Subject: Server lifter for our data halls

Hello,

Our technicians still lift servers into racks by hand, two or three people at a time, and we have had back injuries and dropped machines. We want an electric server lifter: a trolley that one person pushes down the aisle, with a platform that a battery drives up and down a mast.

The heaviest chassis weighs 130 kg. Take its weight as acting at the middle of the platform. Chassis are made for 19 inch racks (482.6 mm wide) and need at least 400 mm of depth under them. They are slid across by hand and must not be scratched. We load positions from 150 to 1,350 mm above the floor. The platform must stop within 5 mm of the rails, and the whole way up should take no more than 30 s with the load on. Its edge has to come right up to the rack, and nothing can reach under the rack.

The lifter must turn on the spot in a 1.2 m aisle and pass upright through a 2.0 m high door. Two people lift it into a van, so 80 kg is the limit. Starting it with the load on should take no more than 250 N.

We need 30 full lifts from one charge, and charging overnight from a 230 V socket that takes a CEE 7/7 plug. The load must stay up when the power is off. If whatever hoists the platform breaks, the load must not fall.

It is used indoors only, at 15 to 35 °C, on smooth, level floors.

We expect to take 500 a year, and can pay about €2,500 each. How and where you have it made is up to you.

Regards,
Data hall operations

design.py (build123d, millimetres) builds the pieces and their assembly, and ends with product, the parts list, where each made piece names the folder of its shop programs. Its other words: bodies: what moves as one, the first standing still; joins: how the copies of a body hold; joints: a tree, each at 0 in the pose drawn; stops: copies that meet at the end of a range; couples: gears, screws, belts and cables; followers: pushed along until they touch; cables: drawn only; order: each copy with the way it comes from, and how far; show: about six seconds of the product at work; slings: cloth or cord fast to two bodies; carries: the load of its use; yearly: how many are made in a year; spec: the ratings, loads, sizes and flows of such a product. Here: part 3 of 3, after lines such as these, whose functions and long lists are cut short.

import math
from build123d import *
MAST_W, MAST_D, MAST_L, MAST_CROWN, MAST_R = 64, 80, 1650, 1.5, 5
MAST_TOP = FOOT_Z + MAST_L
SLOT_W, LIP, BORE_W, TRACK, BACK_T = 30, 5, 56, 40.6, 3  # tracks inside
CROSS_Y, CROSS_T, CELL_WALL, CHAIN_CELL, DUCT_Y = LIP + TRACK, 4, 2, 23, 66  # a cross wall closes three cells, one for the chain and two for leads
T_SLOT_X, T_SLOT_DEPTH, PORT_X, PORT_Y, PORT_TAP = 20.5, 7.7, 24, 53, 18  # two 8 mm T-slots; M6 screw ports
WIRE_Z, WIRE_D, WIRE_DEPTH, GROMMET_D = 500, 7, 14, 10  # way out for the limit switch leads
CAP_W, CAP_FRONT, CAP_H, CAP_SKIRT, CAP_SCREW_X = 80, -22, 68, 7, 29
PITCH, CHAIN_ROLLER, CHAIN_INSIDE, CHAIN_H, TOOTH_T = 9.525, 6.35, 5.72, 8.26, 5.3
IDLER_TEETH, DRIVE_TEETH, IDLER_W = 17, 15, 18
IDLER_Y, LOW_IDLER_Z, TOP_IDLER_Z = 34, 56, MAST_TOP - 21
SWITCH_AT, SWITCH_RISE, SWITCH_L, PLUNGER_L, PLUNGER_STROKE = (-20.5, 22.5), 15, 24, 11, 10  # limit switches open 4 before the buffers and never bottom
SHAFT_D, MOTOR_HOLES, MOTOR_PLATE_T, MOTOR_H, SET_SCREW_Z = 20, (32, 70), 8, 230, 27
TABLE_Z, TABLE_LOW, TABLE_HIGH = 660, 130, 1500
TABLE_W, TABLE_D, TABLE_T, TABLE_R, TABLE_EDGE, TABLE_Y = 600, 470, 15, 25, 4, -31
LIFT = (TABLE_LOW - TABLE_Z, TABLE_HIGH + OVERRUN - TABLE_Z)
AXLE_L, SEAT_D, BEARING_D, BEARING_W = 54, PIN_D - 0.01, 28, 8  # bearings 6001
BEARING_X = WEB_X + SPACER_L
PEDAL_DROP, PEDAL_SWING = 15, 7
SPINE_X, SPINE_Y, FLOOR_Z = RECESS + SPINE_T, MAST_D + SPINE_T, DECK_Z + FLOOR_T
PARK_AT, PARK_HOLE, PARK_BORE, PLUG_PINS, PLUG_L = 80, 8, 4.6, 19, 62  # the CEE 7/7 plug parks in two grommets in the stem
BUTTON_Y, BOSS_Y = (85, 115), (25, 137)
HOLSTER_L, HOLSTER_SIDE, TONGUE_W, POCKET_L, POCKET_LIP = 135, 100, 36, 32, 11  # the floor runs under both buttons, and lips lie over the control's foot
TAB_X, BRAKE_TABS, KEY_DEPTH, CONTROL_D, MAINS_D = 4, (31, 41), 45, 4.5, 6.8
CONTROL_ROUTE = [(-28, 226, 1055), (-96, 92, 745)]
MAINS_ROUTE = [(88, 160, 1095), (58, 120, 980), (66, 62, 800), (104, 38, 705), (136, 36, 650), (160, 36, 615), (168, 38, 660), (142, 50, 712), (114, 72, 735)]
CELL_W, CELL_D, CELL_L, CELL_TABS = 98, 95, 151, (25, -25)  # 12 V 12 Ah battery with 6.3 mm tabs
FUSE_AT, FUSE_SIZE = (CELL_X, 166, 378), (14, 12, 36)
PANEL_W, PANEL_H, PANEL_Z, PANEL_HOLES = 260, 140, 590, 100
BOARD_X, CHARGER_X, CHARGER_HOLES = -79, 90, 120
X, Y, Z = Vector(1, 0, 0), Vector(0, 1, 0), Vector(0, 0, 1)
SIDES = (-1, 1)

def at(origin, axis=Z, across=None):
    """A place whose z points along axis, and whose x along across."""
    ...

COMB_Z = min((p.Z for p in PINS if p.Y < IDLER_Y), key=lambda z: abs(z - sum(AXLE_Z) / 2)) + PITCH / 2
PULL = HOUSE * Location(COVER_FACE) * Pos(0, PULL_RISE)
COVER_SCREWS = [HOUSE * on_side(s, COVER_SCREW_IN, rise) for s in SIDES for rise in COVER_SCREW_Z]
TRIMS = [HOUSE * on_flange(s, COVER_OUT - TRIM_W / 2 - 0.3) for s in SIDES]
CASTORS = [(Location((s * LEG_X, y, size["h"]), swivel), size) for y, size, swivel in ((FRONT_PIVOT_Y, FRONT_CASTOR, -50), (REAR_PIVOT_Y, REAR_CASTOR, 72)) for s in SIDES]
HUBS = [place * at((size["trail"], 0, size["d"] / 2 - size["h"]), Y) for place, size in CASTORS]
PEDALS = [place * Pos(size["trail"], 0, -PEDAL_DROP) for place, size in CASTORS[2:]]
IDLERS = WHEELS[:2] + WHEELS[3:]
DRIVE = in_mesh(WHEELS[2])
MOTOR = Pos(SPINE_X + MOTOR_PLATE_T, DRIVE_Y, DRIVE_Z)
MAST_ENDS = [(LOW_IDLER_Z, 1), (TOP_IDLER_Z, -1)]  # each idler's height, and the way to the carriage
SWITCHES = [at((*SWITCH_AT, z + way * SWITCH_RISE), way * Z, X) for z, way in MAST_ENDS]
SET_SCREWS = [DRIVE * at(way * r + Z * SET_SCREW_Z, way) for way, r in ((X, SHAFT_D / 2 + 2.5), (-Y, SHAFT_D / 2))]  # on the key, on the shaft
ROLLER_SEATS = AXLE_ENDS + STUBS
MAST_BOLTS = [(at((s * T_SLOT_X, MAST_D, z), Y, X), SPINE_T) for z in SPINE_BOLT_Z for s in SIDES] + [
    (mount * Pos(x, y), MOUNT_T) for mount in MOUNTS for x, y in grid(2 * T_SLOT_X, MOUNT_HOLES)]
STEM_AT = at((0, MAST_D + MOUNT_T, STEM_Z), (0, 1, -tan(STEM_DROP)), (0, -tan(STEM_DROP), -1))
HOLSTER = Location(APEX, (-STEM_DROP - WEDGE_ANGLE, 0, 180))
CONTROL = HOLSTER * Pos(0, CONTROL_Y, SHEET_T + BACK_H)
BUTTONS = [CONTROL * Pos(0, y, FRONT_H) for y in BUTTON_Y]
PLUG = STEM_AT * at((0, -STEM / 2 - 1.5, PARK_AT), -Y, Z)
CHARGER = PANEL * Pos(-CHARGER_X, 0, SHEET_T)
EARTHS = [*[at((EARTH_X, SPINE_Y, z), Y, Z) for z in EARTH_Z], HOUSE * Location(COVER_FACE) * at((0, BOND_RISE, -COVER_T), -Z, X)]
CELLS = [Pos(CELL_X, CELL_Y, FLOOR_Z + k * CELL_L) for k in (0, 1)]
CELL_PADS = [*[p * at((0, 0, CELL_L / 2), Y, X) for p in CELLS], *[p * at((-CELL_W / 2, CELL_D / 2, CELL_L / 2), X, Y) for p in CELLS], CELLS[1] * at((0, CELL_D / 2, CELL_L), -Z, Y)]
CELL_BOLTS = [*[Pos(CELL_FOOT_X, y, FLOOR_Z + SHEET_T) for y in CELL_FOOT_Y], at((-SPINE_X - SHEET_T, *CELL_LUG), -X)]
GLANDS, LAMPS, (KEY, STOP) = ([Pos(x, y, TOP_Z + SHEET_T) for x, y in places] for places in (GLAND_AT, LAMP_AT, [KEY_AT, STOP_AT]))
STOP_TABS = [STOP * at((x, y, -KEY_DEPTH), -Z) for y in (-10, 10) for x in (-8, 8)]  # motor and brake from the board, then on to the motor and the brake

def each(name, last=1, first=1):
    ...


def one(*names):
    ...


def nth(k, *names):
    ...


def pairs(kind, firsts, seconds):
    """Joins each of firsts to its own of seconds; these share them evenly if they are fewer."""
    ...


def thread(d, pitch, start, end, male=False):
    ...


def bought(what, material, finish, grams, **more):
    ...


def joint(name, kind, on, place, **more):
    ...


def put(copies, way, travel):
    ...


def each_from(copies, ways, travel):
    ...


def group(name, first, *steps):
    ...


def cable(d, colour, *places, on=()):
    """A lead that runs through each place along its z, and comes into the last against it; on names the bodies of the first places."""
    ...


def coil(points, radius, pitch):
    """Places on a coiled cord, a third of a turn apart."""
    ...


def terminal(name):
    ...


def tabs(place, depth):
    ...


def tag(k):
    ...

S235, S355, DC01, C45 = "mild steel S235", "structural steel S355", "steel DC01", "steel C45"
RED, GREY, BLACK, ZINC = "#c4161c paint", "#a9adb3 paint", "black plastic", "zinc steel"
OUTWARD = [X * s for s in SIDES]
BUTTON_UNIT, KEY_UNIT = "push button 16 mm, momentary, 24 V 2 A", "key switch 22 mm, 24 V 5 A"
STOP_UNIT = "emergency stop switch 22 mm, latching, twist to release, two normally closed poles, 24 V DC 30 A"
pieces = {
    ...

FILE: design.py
    "Cord bush": bought("strain relief bush for 4.5 mm cord", "TPE", "black rubber", 1),
    "Push button": bought(BUTTON_UNIT, "stainless steel 304", "stainless steel", 14, threads=[thread(16, 1, (0, 0, 0), (0, 0, -15), male=True)]),
    "Button cap": bought(BUTTON_UNIT, "stainless steel 304", "stainless steel", 2),
    "Button nut": bought("panel nut M16 x 1", "brass C360", "nickel", 2, threads=[thread(16, 1, (0, 0, 0), (0, 0, 3))]),
    "Mains plug": bought("European mains plug CEE 7/7, 10 A, on a coiled cord 3 x 0.75 mm2", "PVC", BLACK, 190),
    "Gland nut": bought("gland lock nut M16 x 1.5", "PA6", "white plastic", 2, threads=[thread(16, 1.5, (0, 0, 0), (0, 0, 5))]),
    **{name: bought(f"{colour} LED pilot lamp 12 mm, 24 V 0.4 W", "PC", f"{colour} plastic", 4, threads=[thread(12, 1, (0, 0, 0), (0, 0, -12), male=True)])
       for name, colour in (("Power lamp", "green"), ("Charge lamp", "red"))},
    "Lamp nut": bought("panel nut M12 x 1", "brass C360", "nickel", 2, threads=[thread(12, 1, (0, 0, 0), (0, 0, 4))]),
    "Key switch": bought(KEY_UNIT, "PA6", BLACK, 12, threads=[thread(22, 1.5, (0, 0, -2), (0, 0, -12), male=True)]),
    "Key lock": bought(KEY_UNIT, "zinc", "chrome", 24), "Key contacts": bought(KEY_UNIT, "PA6", "grey plastic", 20),

    "Key switch nut": bought("panel nut M22 x 1.5", "PA6", BLACK, 2, threads=[thread(22, 1.5, (0, 0, 0), (0, 0, 5))]),
    "Stop switch": bought(STOP_UNIT, "PA6", BLACK, 20, threads=[thread(22, 1.5, (0, 0, -2), (0, 0, -12), male=True)]),
    "Stop button": bought(STOP_UNIT, "PA6", "red plastic", 25), "Stop contacts": bought(STOP_UNIT, "PA6", "grey plastic", 65),
    "Stop label": bought("yellow self-adhesive ring 50 x 31 for an emergency stop", "PVC", "#f5c400 plastic", 0.9),
    "Battery": bought("sealed lead-acid battery 12 V 12 Ah, 151 x 98 x 95", "ABS", "dark grey plastic", 3800),
    "Charger": bought("charger for a 24 V lead-acid battery, 230 V 70 W, 29 V 2 A out, fused, with an output for a lamp that goes out when full", "PC V0", BLACK, 320),
    "Battery fuse": bought("in-line fuse holder with a 30 A blade fuse", "PVC", BLACK, 12),
    "Earth stud": bought("weld stud M5 x 12, ISO 13918 PT", S235, "copper", 1.6, threads=[thread(5, 0.8, (0, 0, 1), (0, 0, 12), male=True)]),
    "Earth tag": bought("ring terminal M5", "copper", "tin", 0.6),
    "Earth nut": bought("serrated flange nut M5, DIN 6923", S235, ZINC, 2, threads=[thread(5, 0.8, (0, 0, 0), (0, 0, 5))]),
}

FORK_ARMS = one("Left fork arm", "Right fork arm")
ROLLERS, CASTOR_NAMES = each("Roller", 4) + each("Side roller", 2), [(end, k) for end in ("Front", "Rear") for k in (1, 2)]
bodies = {
    "frame": [],
    "lift": one("Slide plate", "Chain comb", "Belt anchor", "Fork plate", "Fork back", "Platform") + FORK_ARMS + each("Circlip", 10, 5) + [
        copy for count, names in ((2, ("Web", "Bridge", "Keeper pin", "Comb pin", "Axle", "Stub axle", "Anchor bolt", "Fork plug")), (6, ("Spacer", "Bearing inner")),
                                  (4, ("Fork screw", "Insert", "Platform washer", "Platform screw"))) for name in names for copy in each(name, count)],
    "drive": one("Motor shaft", "Key", "Freewheel race", "Drive sprocket") + each("Set screw", 2),  # the freewheel slips only when the platform lands on something
    **{f"idler {k}": nth(k, "Idler") for k in range(1, 5)},
    **{f"roller {k}": [roller, f"Bearing outer-{k}"] for k, roller in enumerate(ROLLERS, 1)},
    **{f"plunger {k}": nth(k, "Switch plunger") for k in (1, 2)},
    **{f"brake {k}": nth(k, "Brake pedal") for k in (1, 2)},
    **{f"{end} swivel {k}": nth(k, f"{end} castor fork", f"{end} castor axle") for end, k in CASTOR_NAMES},
    **{f"{end} wheel {k}": nth(k, f"{end} castor wheel", f"{end} castor tyre") for end, k in CASTOR_NAMES},
    "control": one("Control back", "Control front", "Cord bush") + each("Control screw", 2) + each("Push button", 2) + each("Button nut", 2),
    "down button": ["Button cap-1"], "up button": ["Button cap-2"], "key": ["Key lock-1"], "stop button": ["Stop button-1"], "plug": ["Mains plug-1"],
}

HOUSINGS, ARMS, WEBS = one("Left housing", "Right housing"), one("Left arm", "Right arm"), each("Web", 2)
joins = [
    *pairs("weld", each("End plate", 2) + ARMS + each("Foot cheek", 2) + one("Spine") + HOUSINGS, one("Cross member")),
    *pairs("weld", each("Drive cheek", 2) + HOUSINGS + one("Motor plate"), one("Spine")),
    *pairs("weld", HOUSINGS + one("Motor plate"), one("Floor")), *pairs("weld", HOUSINGS, one("Top panel")),
    *[[f"{a}-{k}", f"{b}-{k}", "weld"] for k in (1, 2) for a, b in (("Post", "Leg"), ("Post sleeve", "Post"), ("Post cap", "Post"), ("Castor tab", "Leg"), ("Leg end", "Leg"))],
    *pairs("weld", each("Head cheek", 2), one("Head plate")), *pairs("weld", WEBS, one("Slide plate")),
    *pairs("weld", FORK_ARMS + one("Fork plate"), one("Fork back")), *pairs("weld", each("Hoop foot", 2) + one("Hoop plate"), one("Hoop")),
    *pairs("weld", each("Handle bow", 2) + one("Handle plate", "Wedge"), one("Stem")), ["Holster-1", "Wedge-1", "weld"],
    *pairs("weld", one("Foot lug", "Head lug"), one("Foot cheek", "Head cheek")), *pairs("weld", each("Earth stud", 3), one("Spine", "Spine", "Cover")),
    *[join for web in WEBS for join in pairs("weld", each("Bridge", 2), [web]) + pairs("press", each("Keeper pin", 2), [web])],
    *[join for part in one("Slide plate", "Chain comb") for join in pairs("press", each("Comb pin", 2), [part])],
    *pairs("press", each("Stub axle", 2), each("Bridge", 2)), *pairs("press", each("Bearing outer", 6), ROLLERS),
    *pairs("press", each("Clinch nut", 4), one("Cover")), *pairs("press", each("Standoff", 4) + each("Charger stud", 2), one("Electrics panel")),
    *pairs("press", each("Insert", 4), one("Platform")), *pairs("press", each("Fork plug", 2), FORK_ARMS), ["Stem plug-1", "Stem-1", "press"],
    ["Grommet-1", "Spine-1", "press"], *pairs("snap", each("Plug grommet", 2), one("Stem")),
    *pairs("press", each("Grip", 2) + each("Grip plug", 2), each("Handle bow", 2) * 2),
    *pairs("glue", each("Trim", 2), one("Cover")), *pairs("glue", each("Buffer", 4), each("Foot cheek", 2) + each("Head cheek", 2)),
    ["Rating plate-1", "Right housing-1", "glue"], *pairs("glue", each("Battery pad", 2), one("Left housing")), *pairs("glue", each("Battery pad", 5, 3), one("Battery clamp")),
    ["Safety belt-1", "Belt reel-1", "linked"], ["Safety belt-1", "Belt anchor-1", "linked"], ["Key contacts-1", "Key switch-1", "snap"],
    ["Stop contacts-1", "Stop switch-1", "snap"], ["Stop label-1", "Top panel-1", "glue"],
]

RATIO = DRIVE_TEETH * PITCH / 360  # mm of lift for a degree of the drive sprocket
joints = [
    joint("drive", "hinge", "frame", at(DRIVE.position, -X), range=[z / RATIO for z in LIFT], holds_by=one("Gear motor", "Motor shaft")),
    joint("lift", "slide", "frame", Pos(0, (LIP + CROSS_Y) / 2, COMB_Z), range=list(LIFT)),
    *[joint(f"idler {k}", "hinge", "frame", at((0, y, z), -X)) for k, (y, z, _) in enumerate(IDLERS, 1)],
    *[joint(f"roller {k}", "hinge", "lift", p * Pos(0, 0, BEARING_X + BEARING_W / 2)) for k, p in enumerate(ROLLER_SEATS, 1)],
    *[joint(f"plunger {k}", "slide", "frame", p * at((0, 0, 0), -Z), range=[0, PLUNGER_STROKE]) for k, p in enumerate(SWITCHES, 1)],
    *[joint(f"{end} swivel {k}", "hinge", "frame", p) for (end, k), (p, _) in zip(CASTOR_NAMES, CASTORS)],
    *[joint(f"{end} wheel {k}", "hinge", f"{end} swivel {k}", p) for (end, k), p in zip(CASTOR_NAMES, HUBS)],
    *[joint(f"brake {k}", "hinge", f"Rear swivel {k}", p * at((0, 0, 0), Y), range=[0, PEDAL_SWING], holds_by=nth(k, "Rear castor fork", "Brake pedal"))
      for k, p in enumerate(PEDALS, 1)],
    joint("control", "slide", "frame", CONTROL * at((0, 0, 0), Y), range=[0, POCKET_L + 2], loose=True),  # it lifts off once its foot is past the lips
    *[joint(name, "slide", "control", p * at((0, 0, 0), -Z), range=[0, 2.5]) for name, p in zip(("down button", "up button"), BUTTONS)],
    joint("key", "hinge", "frame", KEY * at((0, 0, 0), -Z), range=[0, 90]),
    joint("stop button", "slide", "frame", STOP * at((0, 0, 0), -Z), range=[0, 3]),
    joint("plug", "slide", "frame", PLUG, range=[0, 30], loose=True),
]

PLUS, MINUS = ([cell * at((x, CELL_D + 6, CELL_L - 20), (0, 1, 4)) for cell in CELLS] for x in CELL_TABS)
CORD_ENDS = [gland * at((0, 0, -12), -Z) for gland in GLANDS]
LEAD_BENDS = [[(-19, y, LOW_IDLER_Z - 14) for y in (34, 50)], [(-16.5, y, MAST_TOP - 5) for y in (34, 44, 53)]]
cables = [
    cable(CONTROL_D, "black", *[CONTROL * at((0, y, 0), -Y) for y in (5, -14)], at((-22, 236, 1116), (-1, 1, -1)), at((-28, 243, 1090), -Z),
          *coil(CONTROL_ROUTE, 4, 7), GLANDS[0] * at((0, 0, 25), -Z), GLANDS[0] * Pos(0, 0, -12), on=["control"] * 2),
    cable(MAINS_D, "black", PLUG * Pos(0, 0, PLUG_L), *coil(MAINS_ROUTE, 5, 11), GLANDS[1] * at((0, 0, 25), -Z), GLANDS[1] * Pos(0, 0, -12), on=["plug"]),
    *[cable(1.5, colour, CORD_ENDS[0], terminal(name)) for colour, name in (("red", "control"), ("white", "up"), ("blue", "down"))],
    *[cable(1.5, colour, CONTROL * at((0, 5, 0), Y), CONTROL * at((3 * x, BOSS_Y[0], -8), Y), button * at((x, 0, -31), (0, -1, 0)), on=["control"] * 3)
      for button, core in zip(BUTTONS, ("blue", "white")) for colour, x in (("red", -TAB_X), (core, TAB_X))],
    *[cable(2.4, colour, CORD_ENDS[1], CHARGER * at((x, CHARGER_HOLES / 2 - 8, 20), Y)) for colour, x in (("brown", -8), ("blue", 8))],
    cable(2.4, "green", CORD_ENDS[1], at((48, 100, 640), -Z), at((40, 94, 520), -Z), tag(1)),
    cable(2.4, "green", tag(0), at((30, 110, 420), -Z), at((8, 140, 390), Y), tag(2)),
    *[cable(2, colour, CHARGER * at((30, y, 20), X), at((0, 112, 640), -X), terminal(name)) for colour, y, name in (("red", 30, "charger plus"), ("black", 40, "charger minus"))],
    cable(4, "red", PLUS[1], at((-70, 162, 490)), terminal("plus")),
    cable(4, "black", MINUS[1] * Rot(180, 0, 0) * Pos(0, 0, 1), Pos(FUSE_AT) * Pos(0, 0, FUSE_SIZE[2] / 2)),
    cable(4, "red", PLUS[0], Pos(FUSE_AT) * at((0, 0, -FUSE_SIZE[2] / 2), -Z)),
    cable(4, "black", MINUS[0], at((-122, 166, 400)), at((-118, 164, 490)), terminal("minus")),
    *[cable(4, colour, start, at((0, 150, 510), (-2, 0, 1)), terminal(name))
      for colour, start, name in (("red", STOP_TABS[0], "motor a"), ("blue", MOTOR * at((46, 6, MOTOR_H - 60), Y), "motor b"))],
    cable(4, "red", MOTOR * at((26, 6, MOTOR_H - 60), Y), at((90, 150, 530)), STOP_TABS[2]),
    cable(1.5, "red", STOP_TABS[1], at((0, 140, 600), -X), terminal("brake")),
    cable(1.5, "red", MOTOR * at((BRAKE_TABS[0], 1, MOTOR_H - 15), Y), at((100, 148, 540)), STOP_TABS[3]),
    cable(1.5, "black", MOTOR * at((BRAKE_TABS[1], 1, MOTOR_H - 15), Y), at((41, 140, 520)), at((0, 125, 600)), terminal("brake minus")),
    *[cable(1.5, colour, tab, at((0, 135, 650), X), CHARGER * at((30, y, 30), X)) for colour, tab, y in zip(("red", "black"), tabs(LAMPS[1], 24), (45, 49))],
    *[cable(1.5, colour, tab, terminal(name))
      for ends, names in ((tabs(LAMPS[0], 24), ("lamp", "lamp minus")), ([KEY * at((0, 15 * s, -KEY_DEPTH), -Z) for s in SIDES], ("key in", "key out")))
      for colour, tab, name in zip(("red", "black"), ends, names)],
    *[cable(1.5, "grey", switch * at((s, 0, -SWITCH_L), -Z), *[at((x, y, z + s), Y) for x, y, z in bends],  # the leads hang in a closed cell of the mast
            *[at((-16, 61 + s, level), way * Z) for level in (bends[-1][2] + way * 25, WIRE_Z - way * 60, WIRE_Z - way * 15)],
            *[at((s - T_SLOT_X, y, WIRE_Z - way), Y) for y in (MAST_D - WIRE_DEPTH - 1, SPINE_Y + 2)], at((2 * s - T_SLOT_X, 104 + 2 * way, PANEL_Z)), terminal(f"{name} limit {end}"))
      for switch, name, (_, way), bends in zip(SWITCHES, ("low", "top"), MAST_ENDS, LEAD_BENDS) for s, end in zip(SIDES, ("in", "out"))],
]

order = [
    group("base", one("Cross member"), *each_from(each("End plate", 2), OUTWARD, 20), put(one("Spine"), -Y, 40), put(each("Foot cheek", 2), -Z, 40),
          put(one("Foot lug"), -X, 20), put(each("Earth stud", 2), Y, 20),
          put(ARMS, Z, 20), put(each("Drive cheek", 2), Y, 30), put(one("Floor"), Y, 150), put(one("Motor plate"), X, 20),
          put(HOUSINGS, -Y, 150), put(one("Top panel"), Z, 20)),
    *[group(f"leg {k}", nth(k, "Leg"), put(nth(k, "Post"), Z, 50), put(nth(k, "Post sleeve"), X, 50), put(nth(k, "Post cap"), Z, 20), put(nth(k, "Castor tab"), Z, 20),
            put(nth(k, "Leg end"), -Y, 30)) for k in (1, 2)],
    group("carriage", one("Slide plate"), put(WEBS, Y, 20), put(each("Bridge", 2), Y, 30), put(each("Stub axle", 2), Y, 20),
          put(each("Axle", 2) + each("Keeper pin", 2), X, 60),
          *[step for k, (roller, p) in enumerate(zip(ROLLERS, ROLLER_SEATS), 1) for step in (
              group(f"roller {k}", [roller], put(nth(k, "Bearing outer", "Bearing inner"), -p.z_axis.direction, 20)),
              put(nth(k, "Spacer"), p, 20), put([f"@roller {k}"], p, 20), put(nth(k + 4, "Circlip"), p, 10))]),
    group("fork", one("Fork back"), *each_from(FORK_ARMS, OUTWARD, 50), put(one("Fork plate"), Y, 20), put(each("Fork plug", 2), -Y, 20)),
    group("hoop", one("Hoop"), put(each("Hoop foot", 2), -Z, 30), put(one("Hoop plate"), -Y, 20)),
    group("handle", one("Stem"), put(one("Handle plate"), -Y, 20), *each_from(each("Handle bow", 2), OUTWARD, 30), put(one("Wedge"), Z, 30),
          put(one("Holster"), HOLSTER, 20), put(one("Stem plug"), STEM_AT, 20), put(each("Plug grommet", 2), PLUG, 10),
          *[{"put": nth(k, "Grip"), "along": f"Handle bow-{k}"} for k in (1, 2)], *each_from(each("Grip plug", 2), OUTWARD[::-1], 15)),
    group("head", one("Head plate"), put(each("Head cheek", 2), -Z, 20), put(one("Head lug"), -X, 20), put(each("Buffer", 4, 3), -Z, 20),
          put(nth(1, "Idler", "Idler race"), -Z, 70), put(one("Idler pin"), -X, 40), put(one("Circlip"), X, 10),
          put(nth(2, "Limit switch", "Switch plunger"), -Z, 25)),
    group("mast", one("Mast"), put(each("Slot nut", 6), -Z, 700), put(each("Slot nut", len(MAST_BOLTS), 7), Z, 700)),
    group("table", one("Platform"), put(each("Insert", 4), -Z, 15)),
    group("cover", one("Cover"), put(nth(3, "Earth stud"), EARTHS[2], 20), *each_from(each("Clinch nut", 4), [X, X, -X, -X], 10), *each_from(each("Trim", 2), TRIMS, 10),
          put(one("Cover pull"), PULL, 10), put(each("Rivet", 2), PULL, 15), put(nth(3, "Earth tag"), EARTHS[2], 15), put(nth(3, "Earth nut"), EARTHS[2], 15)),
    group("electrics", one("Electrics panel"), put(each("Standoff", 4) + each("Charger stud", 2), -Y, 15), put(one("Controller board", "Charger"), Y, 20),
          put(each("Board screw", 4) + each("Charger nut", 2), Y, 15)),
    group("clamp", one("Battery clamp"), *each_from(each("Battery pad", 5, 3), CELL_PADS[2:], 20)),
    group("control", one("Control front"), put(each("Push button", 2) + each("Button cap", 2), CONTROL, 40),
          put(each("Button nut", 2) + one("Cord bush"), -CONTROL.z_axis.direction, 40), put(one("Control back"), -CONTROL.z_axis.direction, 30),
          put(each("Control screw", 2), -CONTROL.z_axis.direction, 30)),
    {"put": ["@base"]},
    *each_from(["@leg 1", "@leg 2"], OUTWARD, 60), put(each("Leg washer", 4), Z, 10), put(each("Arm bolt", 4), Z, 30),
    *each_from(each("Leg washer", 6, 5), OUTWARD, 10), *each_from(each("Post bolt", 2), OUTWARD, 60),
    *[step for (end, k), hub in zip(CASTOR_NAMES, HUBS) for step in (  # the wheel comes off while its castor is bolted on
        put(nth(k, f"{end} castor head", f"{end} castor fork") + nth(k, "Brake pedal") * (end == "Rear"), -Z, 20), put(nth(k, f"{end} castor bolt"), -Z, 40),
        put(nth(k, f"{end} castor wheel", f"{end} castor tyre"), -Z, 130), put(nth(k, f"{end} castor axle"), -hub.z_axis.direction, 60))],
    put(nth(4, "Idler", "Idler race"), -Y, 70), put(nth(4, "Idler pin"), -X, 40), put(nth(4, "Circlip"), X, 5),
    put(each("Buffer", 2), Z, 20), put(one("Limit switch", "Switch plunger"), Z, 25),
    put(["@mast"], Z, 700), put(each("Mast screw", 6) + one("Grommet"), Y, 20), put(["@carriage"], Z, 1200), put(["@head"], Z, 70),
    put(one("Belt reel"), Z, 20), put(each("Head screw", 2), Z, 30),
    put(one("Jack plate"), Y, 110), {"put": one("Gear motor", "Motor shaft"), "path": [[55, 0, 0], [0, 150, 0]]}, put(each("Motor bolt", 4), -X, 27),
    put(each("Idler", 3, 2) + each("Idler race", 3, 2), Y, 120), put(each("Idler pin", 3, 2), -X, 40), put(each("Circlip", 3, 2), X, 5),
    put(one("Key"), DRIVE * at((0, 0, 0), X), 8), put(one("Drive sprocket", "Freewheel race"), -X, 40), *each_from(each("Set screw", 2), SET_SCREWS, 8),
    {"put": one("Chain"), "in_place": "threaded"},  # open, it drops from the head through the carriage and its cell, and is closed in the front slot
    put(one("Chain comb"), -Y, 35), put(each("Comb pin", 2), X, 55), put(each("Jack nut", 2), Y, 10), put(each("Jack screw", 2), Y, 40),
    put(one("Belt anchor"), -Y, 10), put(each("Anchor bolt", 2), -Y, 20), {"put": one("Safety belt"), "in_place": "wound"},
    put(one("Cap"), Z, 90), put(each("Cap screw", 2), Y, 15),
    put(each("Gland", 2), Z, 20), put(each("Gland nut", 2), -Z, 20), put(["@electrics"], Y, 150), put(each("Panel screw", 4), Y, 15),
    put(each("Earth tag", 2), Y, 15), put(each("Earth nut", 2), Y, 15),
    put(one("Stop label"), Z, 10), put(one("Power lamp", "Charge lamp", "Key switch", "Key lock", "Stop switch", "Stop button"), Z, 50),

    put(each("Lamp nut", 2) + each("Key switch nut", 2), -Z, 35), put(one("Key contacts", "Stop contacts"), -Z, 10),
    put(["@hoop"], Y, 60), put(each("Hoop screw", 2), -Z, 27), put(each("Mast screw", 10, 7), Y, 20), put(["@handle"], Y, 200),
    *[{"put": each("Mast screw", last, last - 1), "path": [[0, 16, 0], [0, 0, rise]]} for last, rise in ((12, 150), (14, -100))],
    put(each("Battery pad", 2), Y, 20), put(one("Battery"), Y, 140), put(nth(2, "Battery"), Y, 140), put(["@clamp"], Y, 140),
    *each_from(each("Battery bolt", 3), CELL_BOLTS, 10), put(one("Battery fuse"), Y, 30),
    put(["@fork"], -Y, 20), put(each("Fork screw", 4), -Y, 25), put(["@table"], Z, 20), put(each("Platform washer", 4), -Z, 30), put(each("Platform screw", 4), -Z, 45),
    put(["@cover"], Y, 60), *each_from(each("Cover screw", 4), COVER_SCREWS, 12), put(one("Rating plate"), -Y, 10),
    {"put": ["@control"], "path": [list(CONTROL.y_axis.direction * (POCKET_L + 2)), list(CONTROL.z_axis.direction * 60)]}, put(one("Mains plug"), PLUG, 30),
]

product = {
    "name": "Electric mast server lifter",
    "yearly": 500,
    "pieces": pieces, "bodies": bodies, "joins": joins, "joints": joints,
    "stops": [{"joint": "lift", "at": z, "between": ["Web-1", buffer]} for z, buffer in zip(LIFT, ("Buffer-1", "Buffer-3"))],
    "couples": [{"follows": "lift", "drive": "drive", "ratio": RATIO, "between": one("Chain comb", "Drive sprocket"), "belt": "Chain-1"},
                *[{"follows": f"idler {k}", "drive": "drive", "between": [f"Idler-{k}", "Drive sprocket-1"], "belt": "Chain-1", "crossed": radius > 0}
                  for k, (_, _, radius) in enumerate(IDLERS, 1)]],
    "followers": [{"joint": f"plunger {k}", "between": [f"Switch plunger-{k}", f"Roller-{2 * k - 1}"], "toward": -1} for k in (1, 2)],
    "cables": cables,
    "slings": [["Safety belt-1", "frame", "lift"]],  # it winds on and off its reel, and goes taut only when that locks
    "order": order,
    "show": [{"move": {"brake 1": PEDAL_SWING, "brake 2": PEDAL_SWING, "key": 90}, "seconds": 0.5},
             {"light": True, "move": {"down button": 2.5}, "seconds": 0.2}, {"move": {"drive": LIFT[0] / RATIO}, "seconds": 1.4},
             {"move": {"down button": 0, "up button": 2.5}, "seconds": 0.3}, {"move": {"drive": LIFT[1] / RATIO}, "seconds": 3}, {"move": {"up button": 0}, "seconds": 0.7}],
    "carries": [{"on": ["Platform-1"], "newtons": 1471}],
    "spec": {"mates": [["Mains plug-1", "CEE 7/7"]], "size": [None, TABLE_W, MAST_TOP - CAP_SKIRT + CAP_H], "grams": 70700, "rated_kg": 150,
             "volts": 24, "watts": 480,  # from the battery at full load; the charger alone takes 230 V
             "work": [{"drive": "drive", "by": "motor", "out": "lift", "travel": TABLE_HIGH - TABLE_LOW, "newtons": 1471, "rated": 45000}]},
}
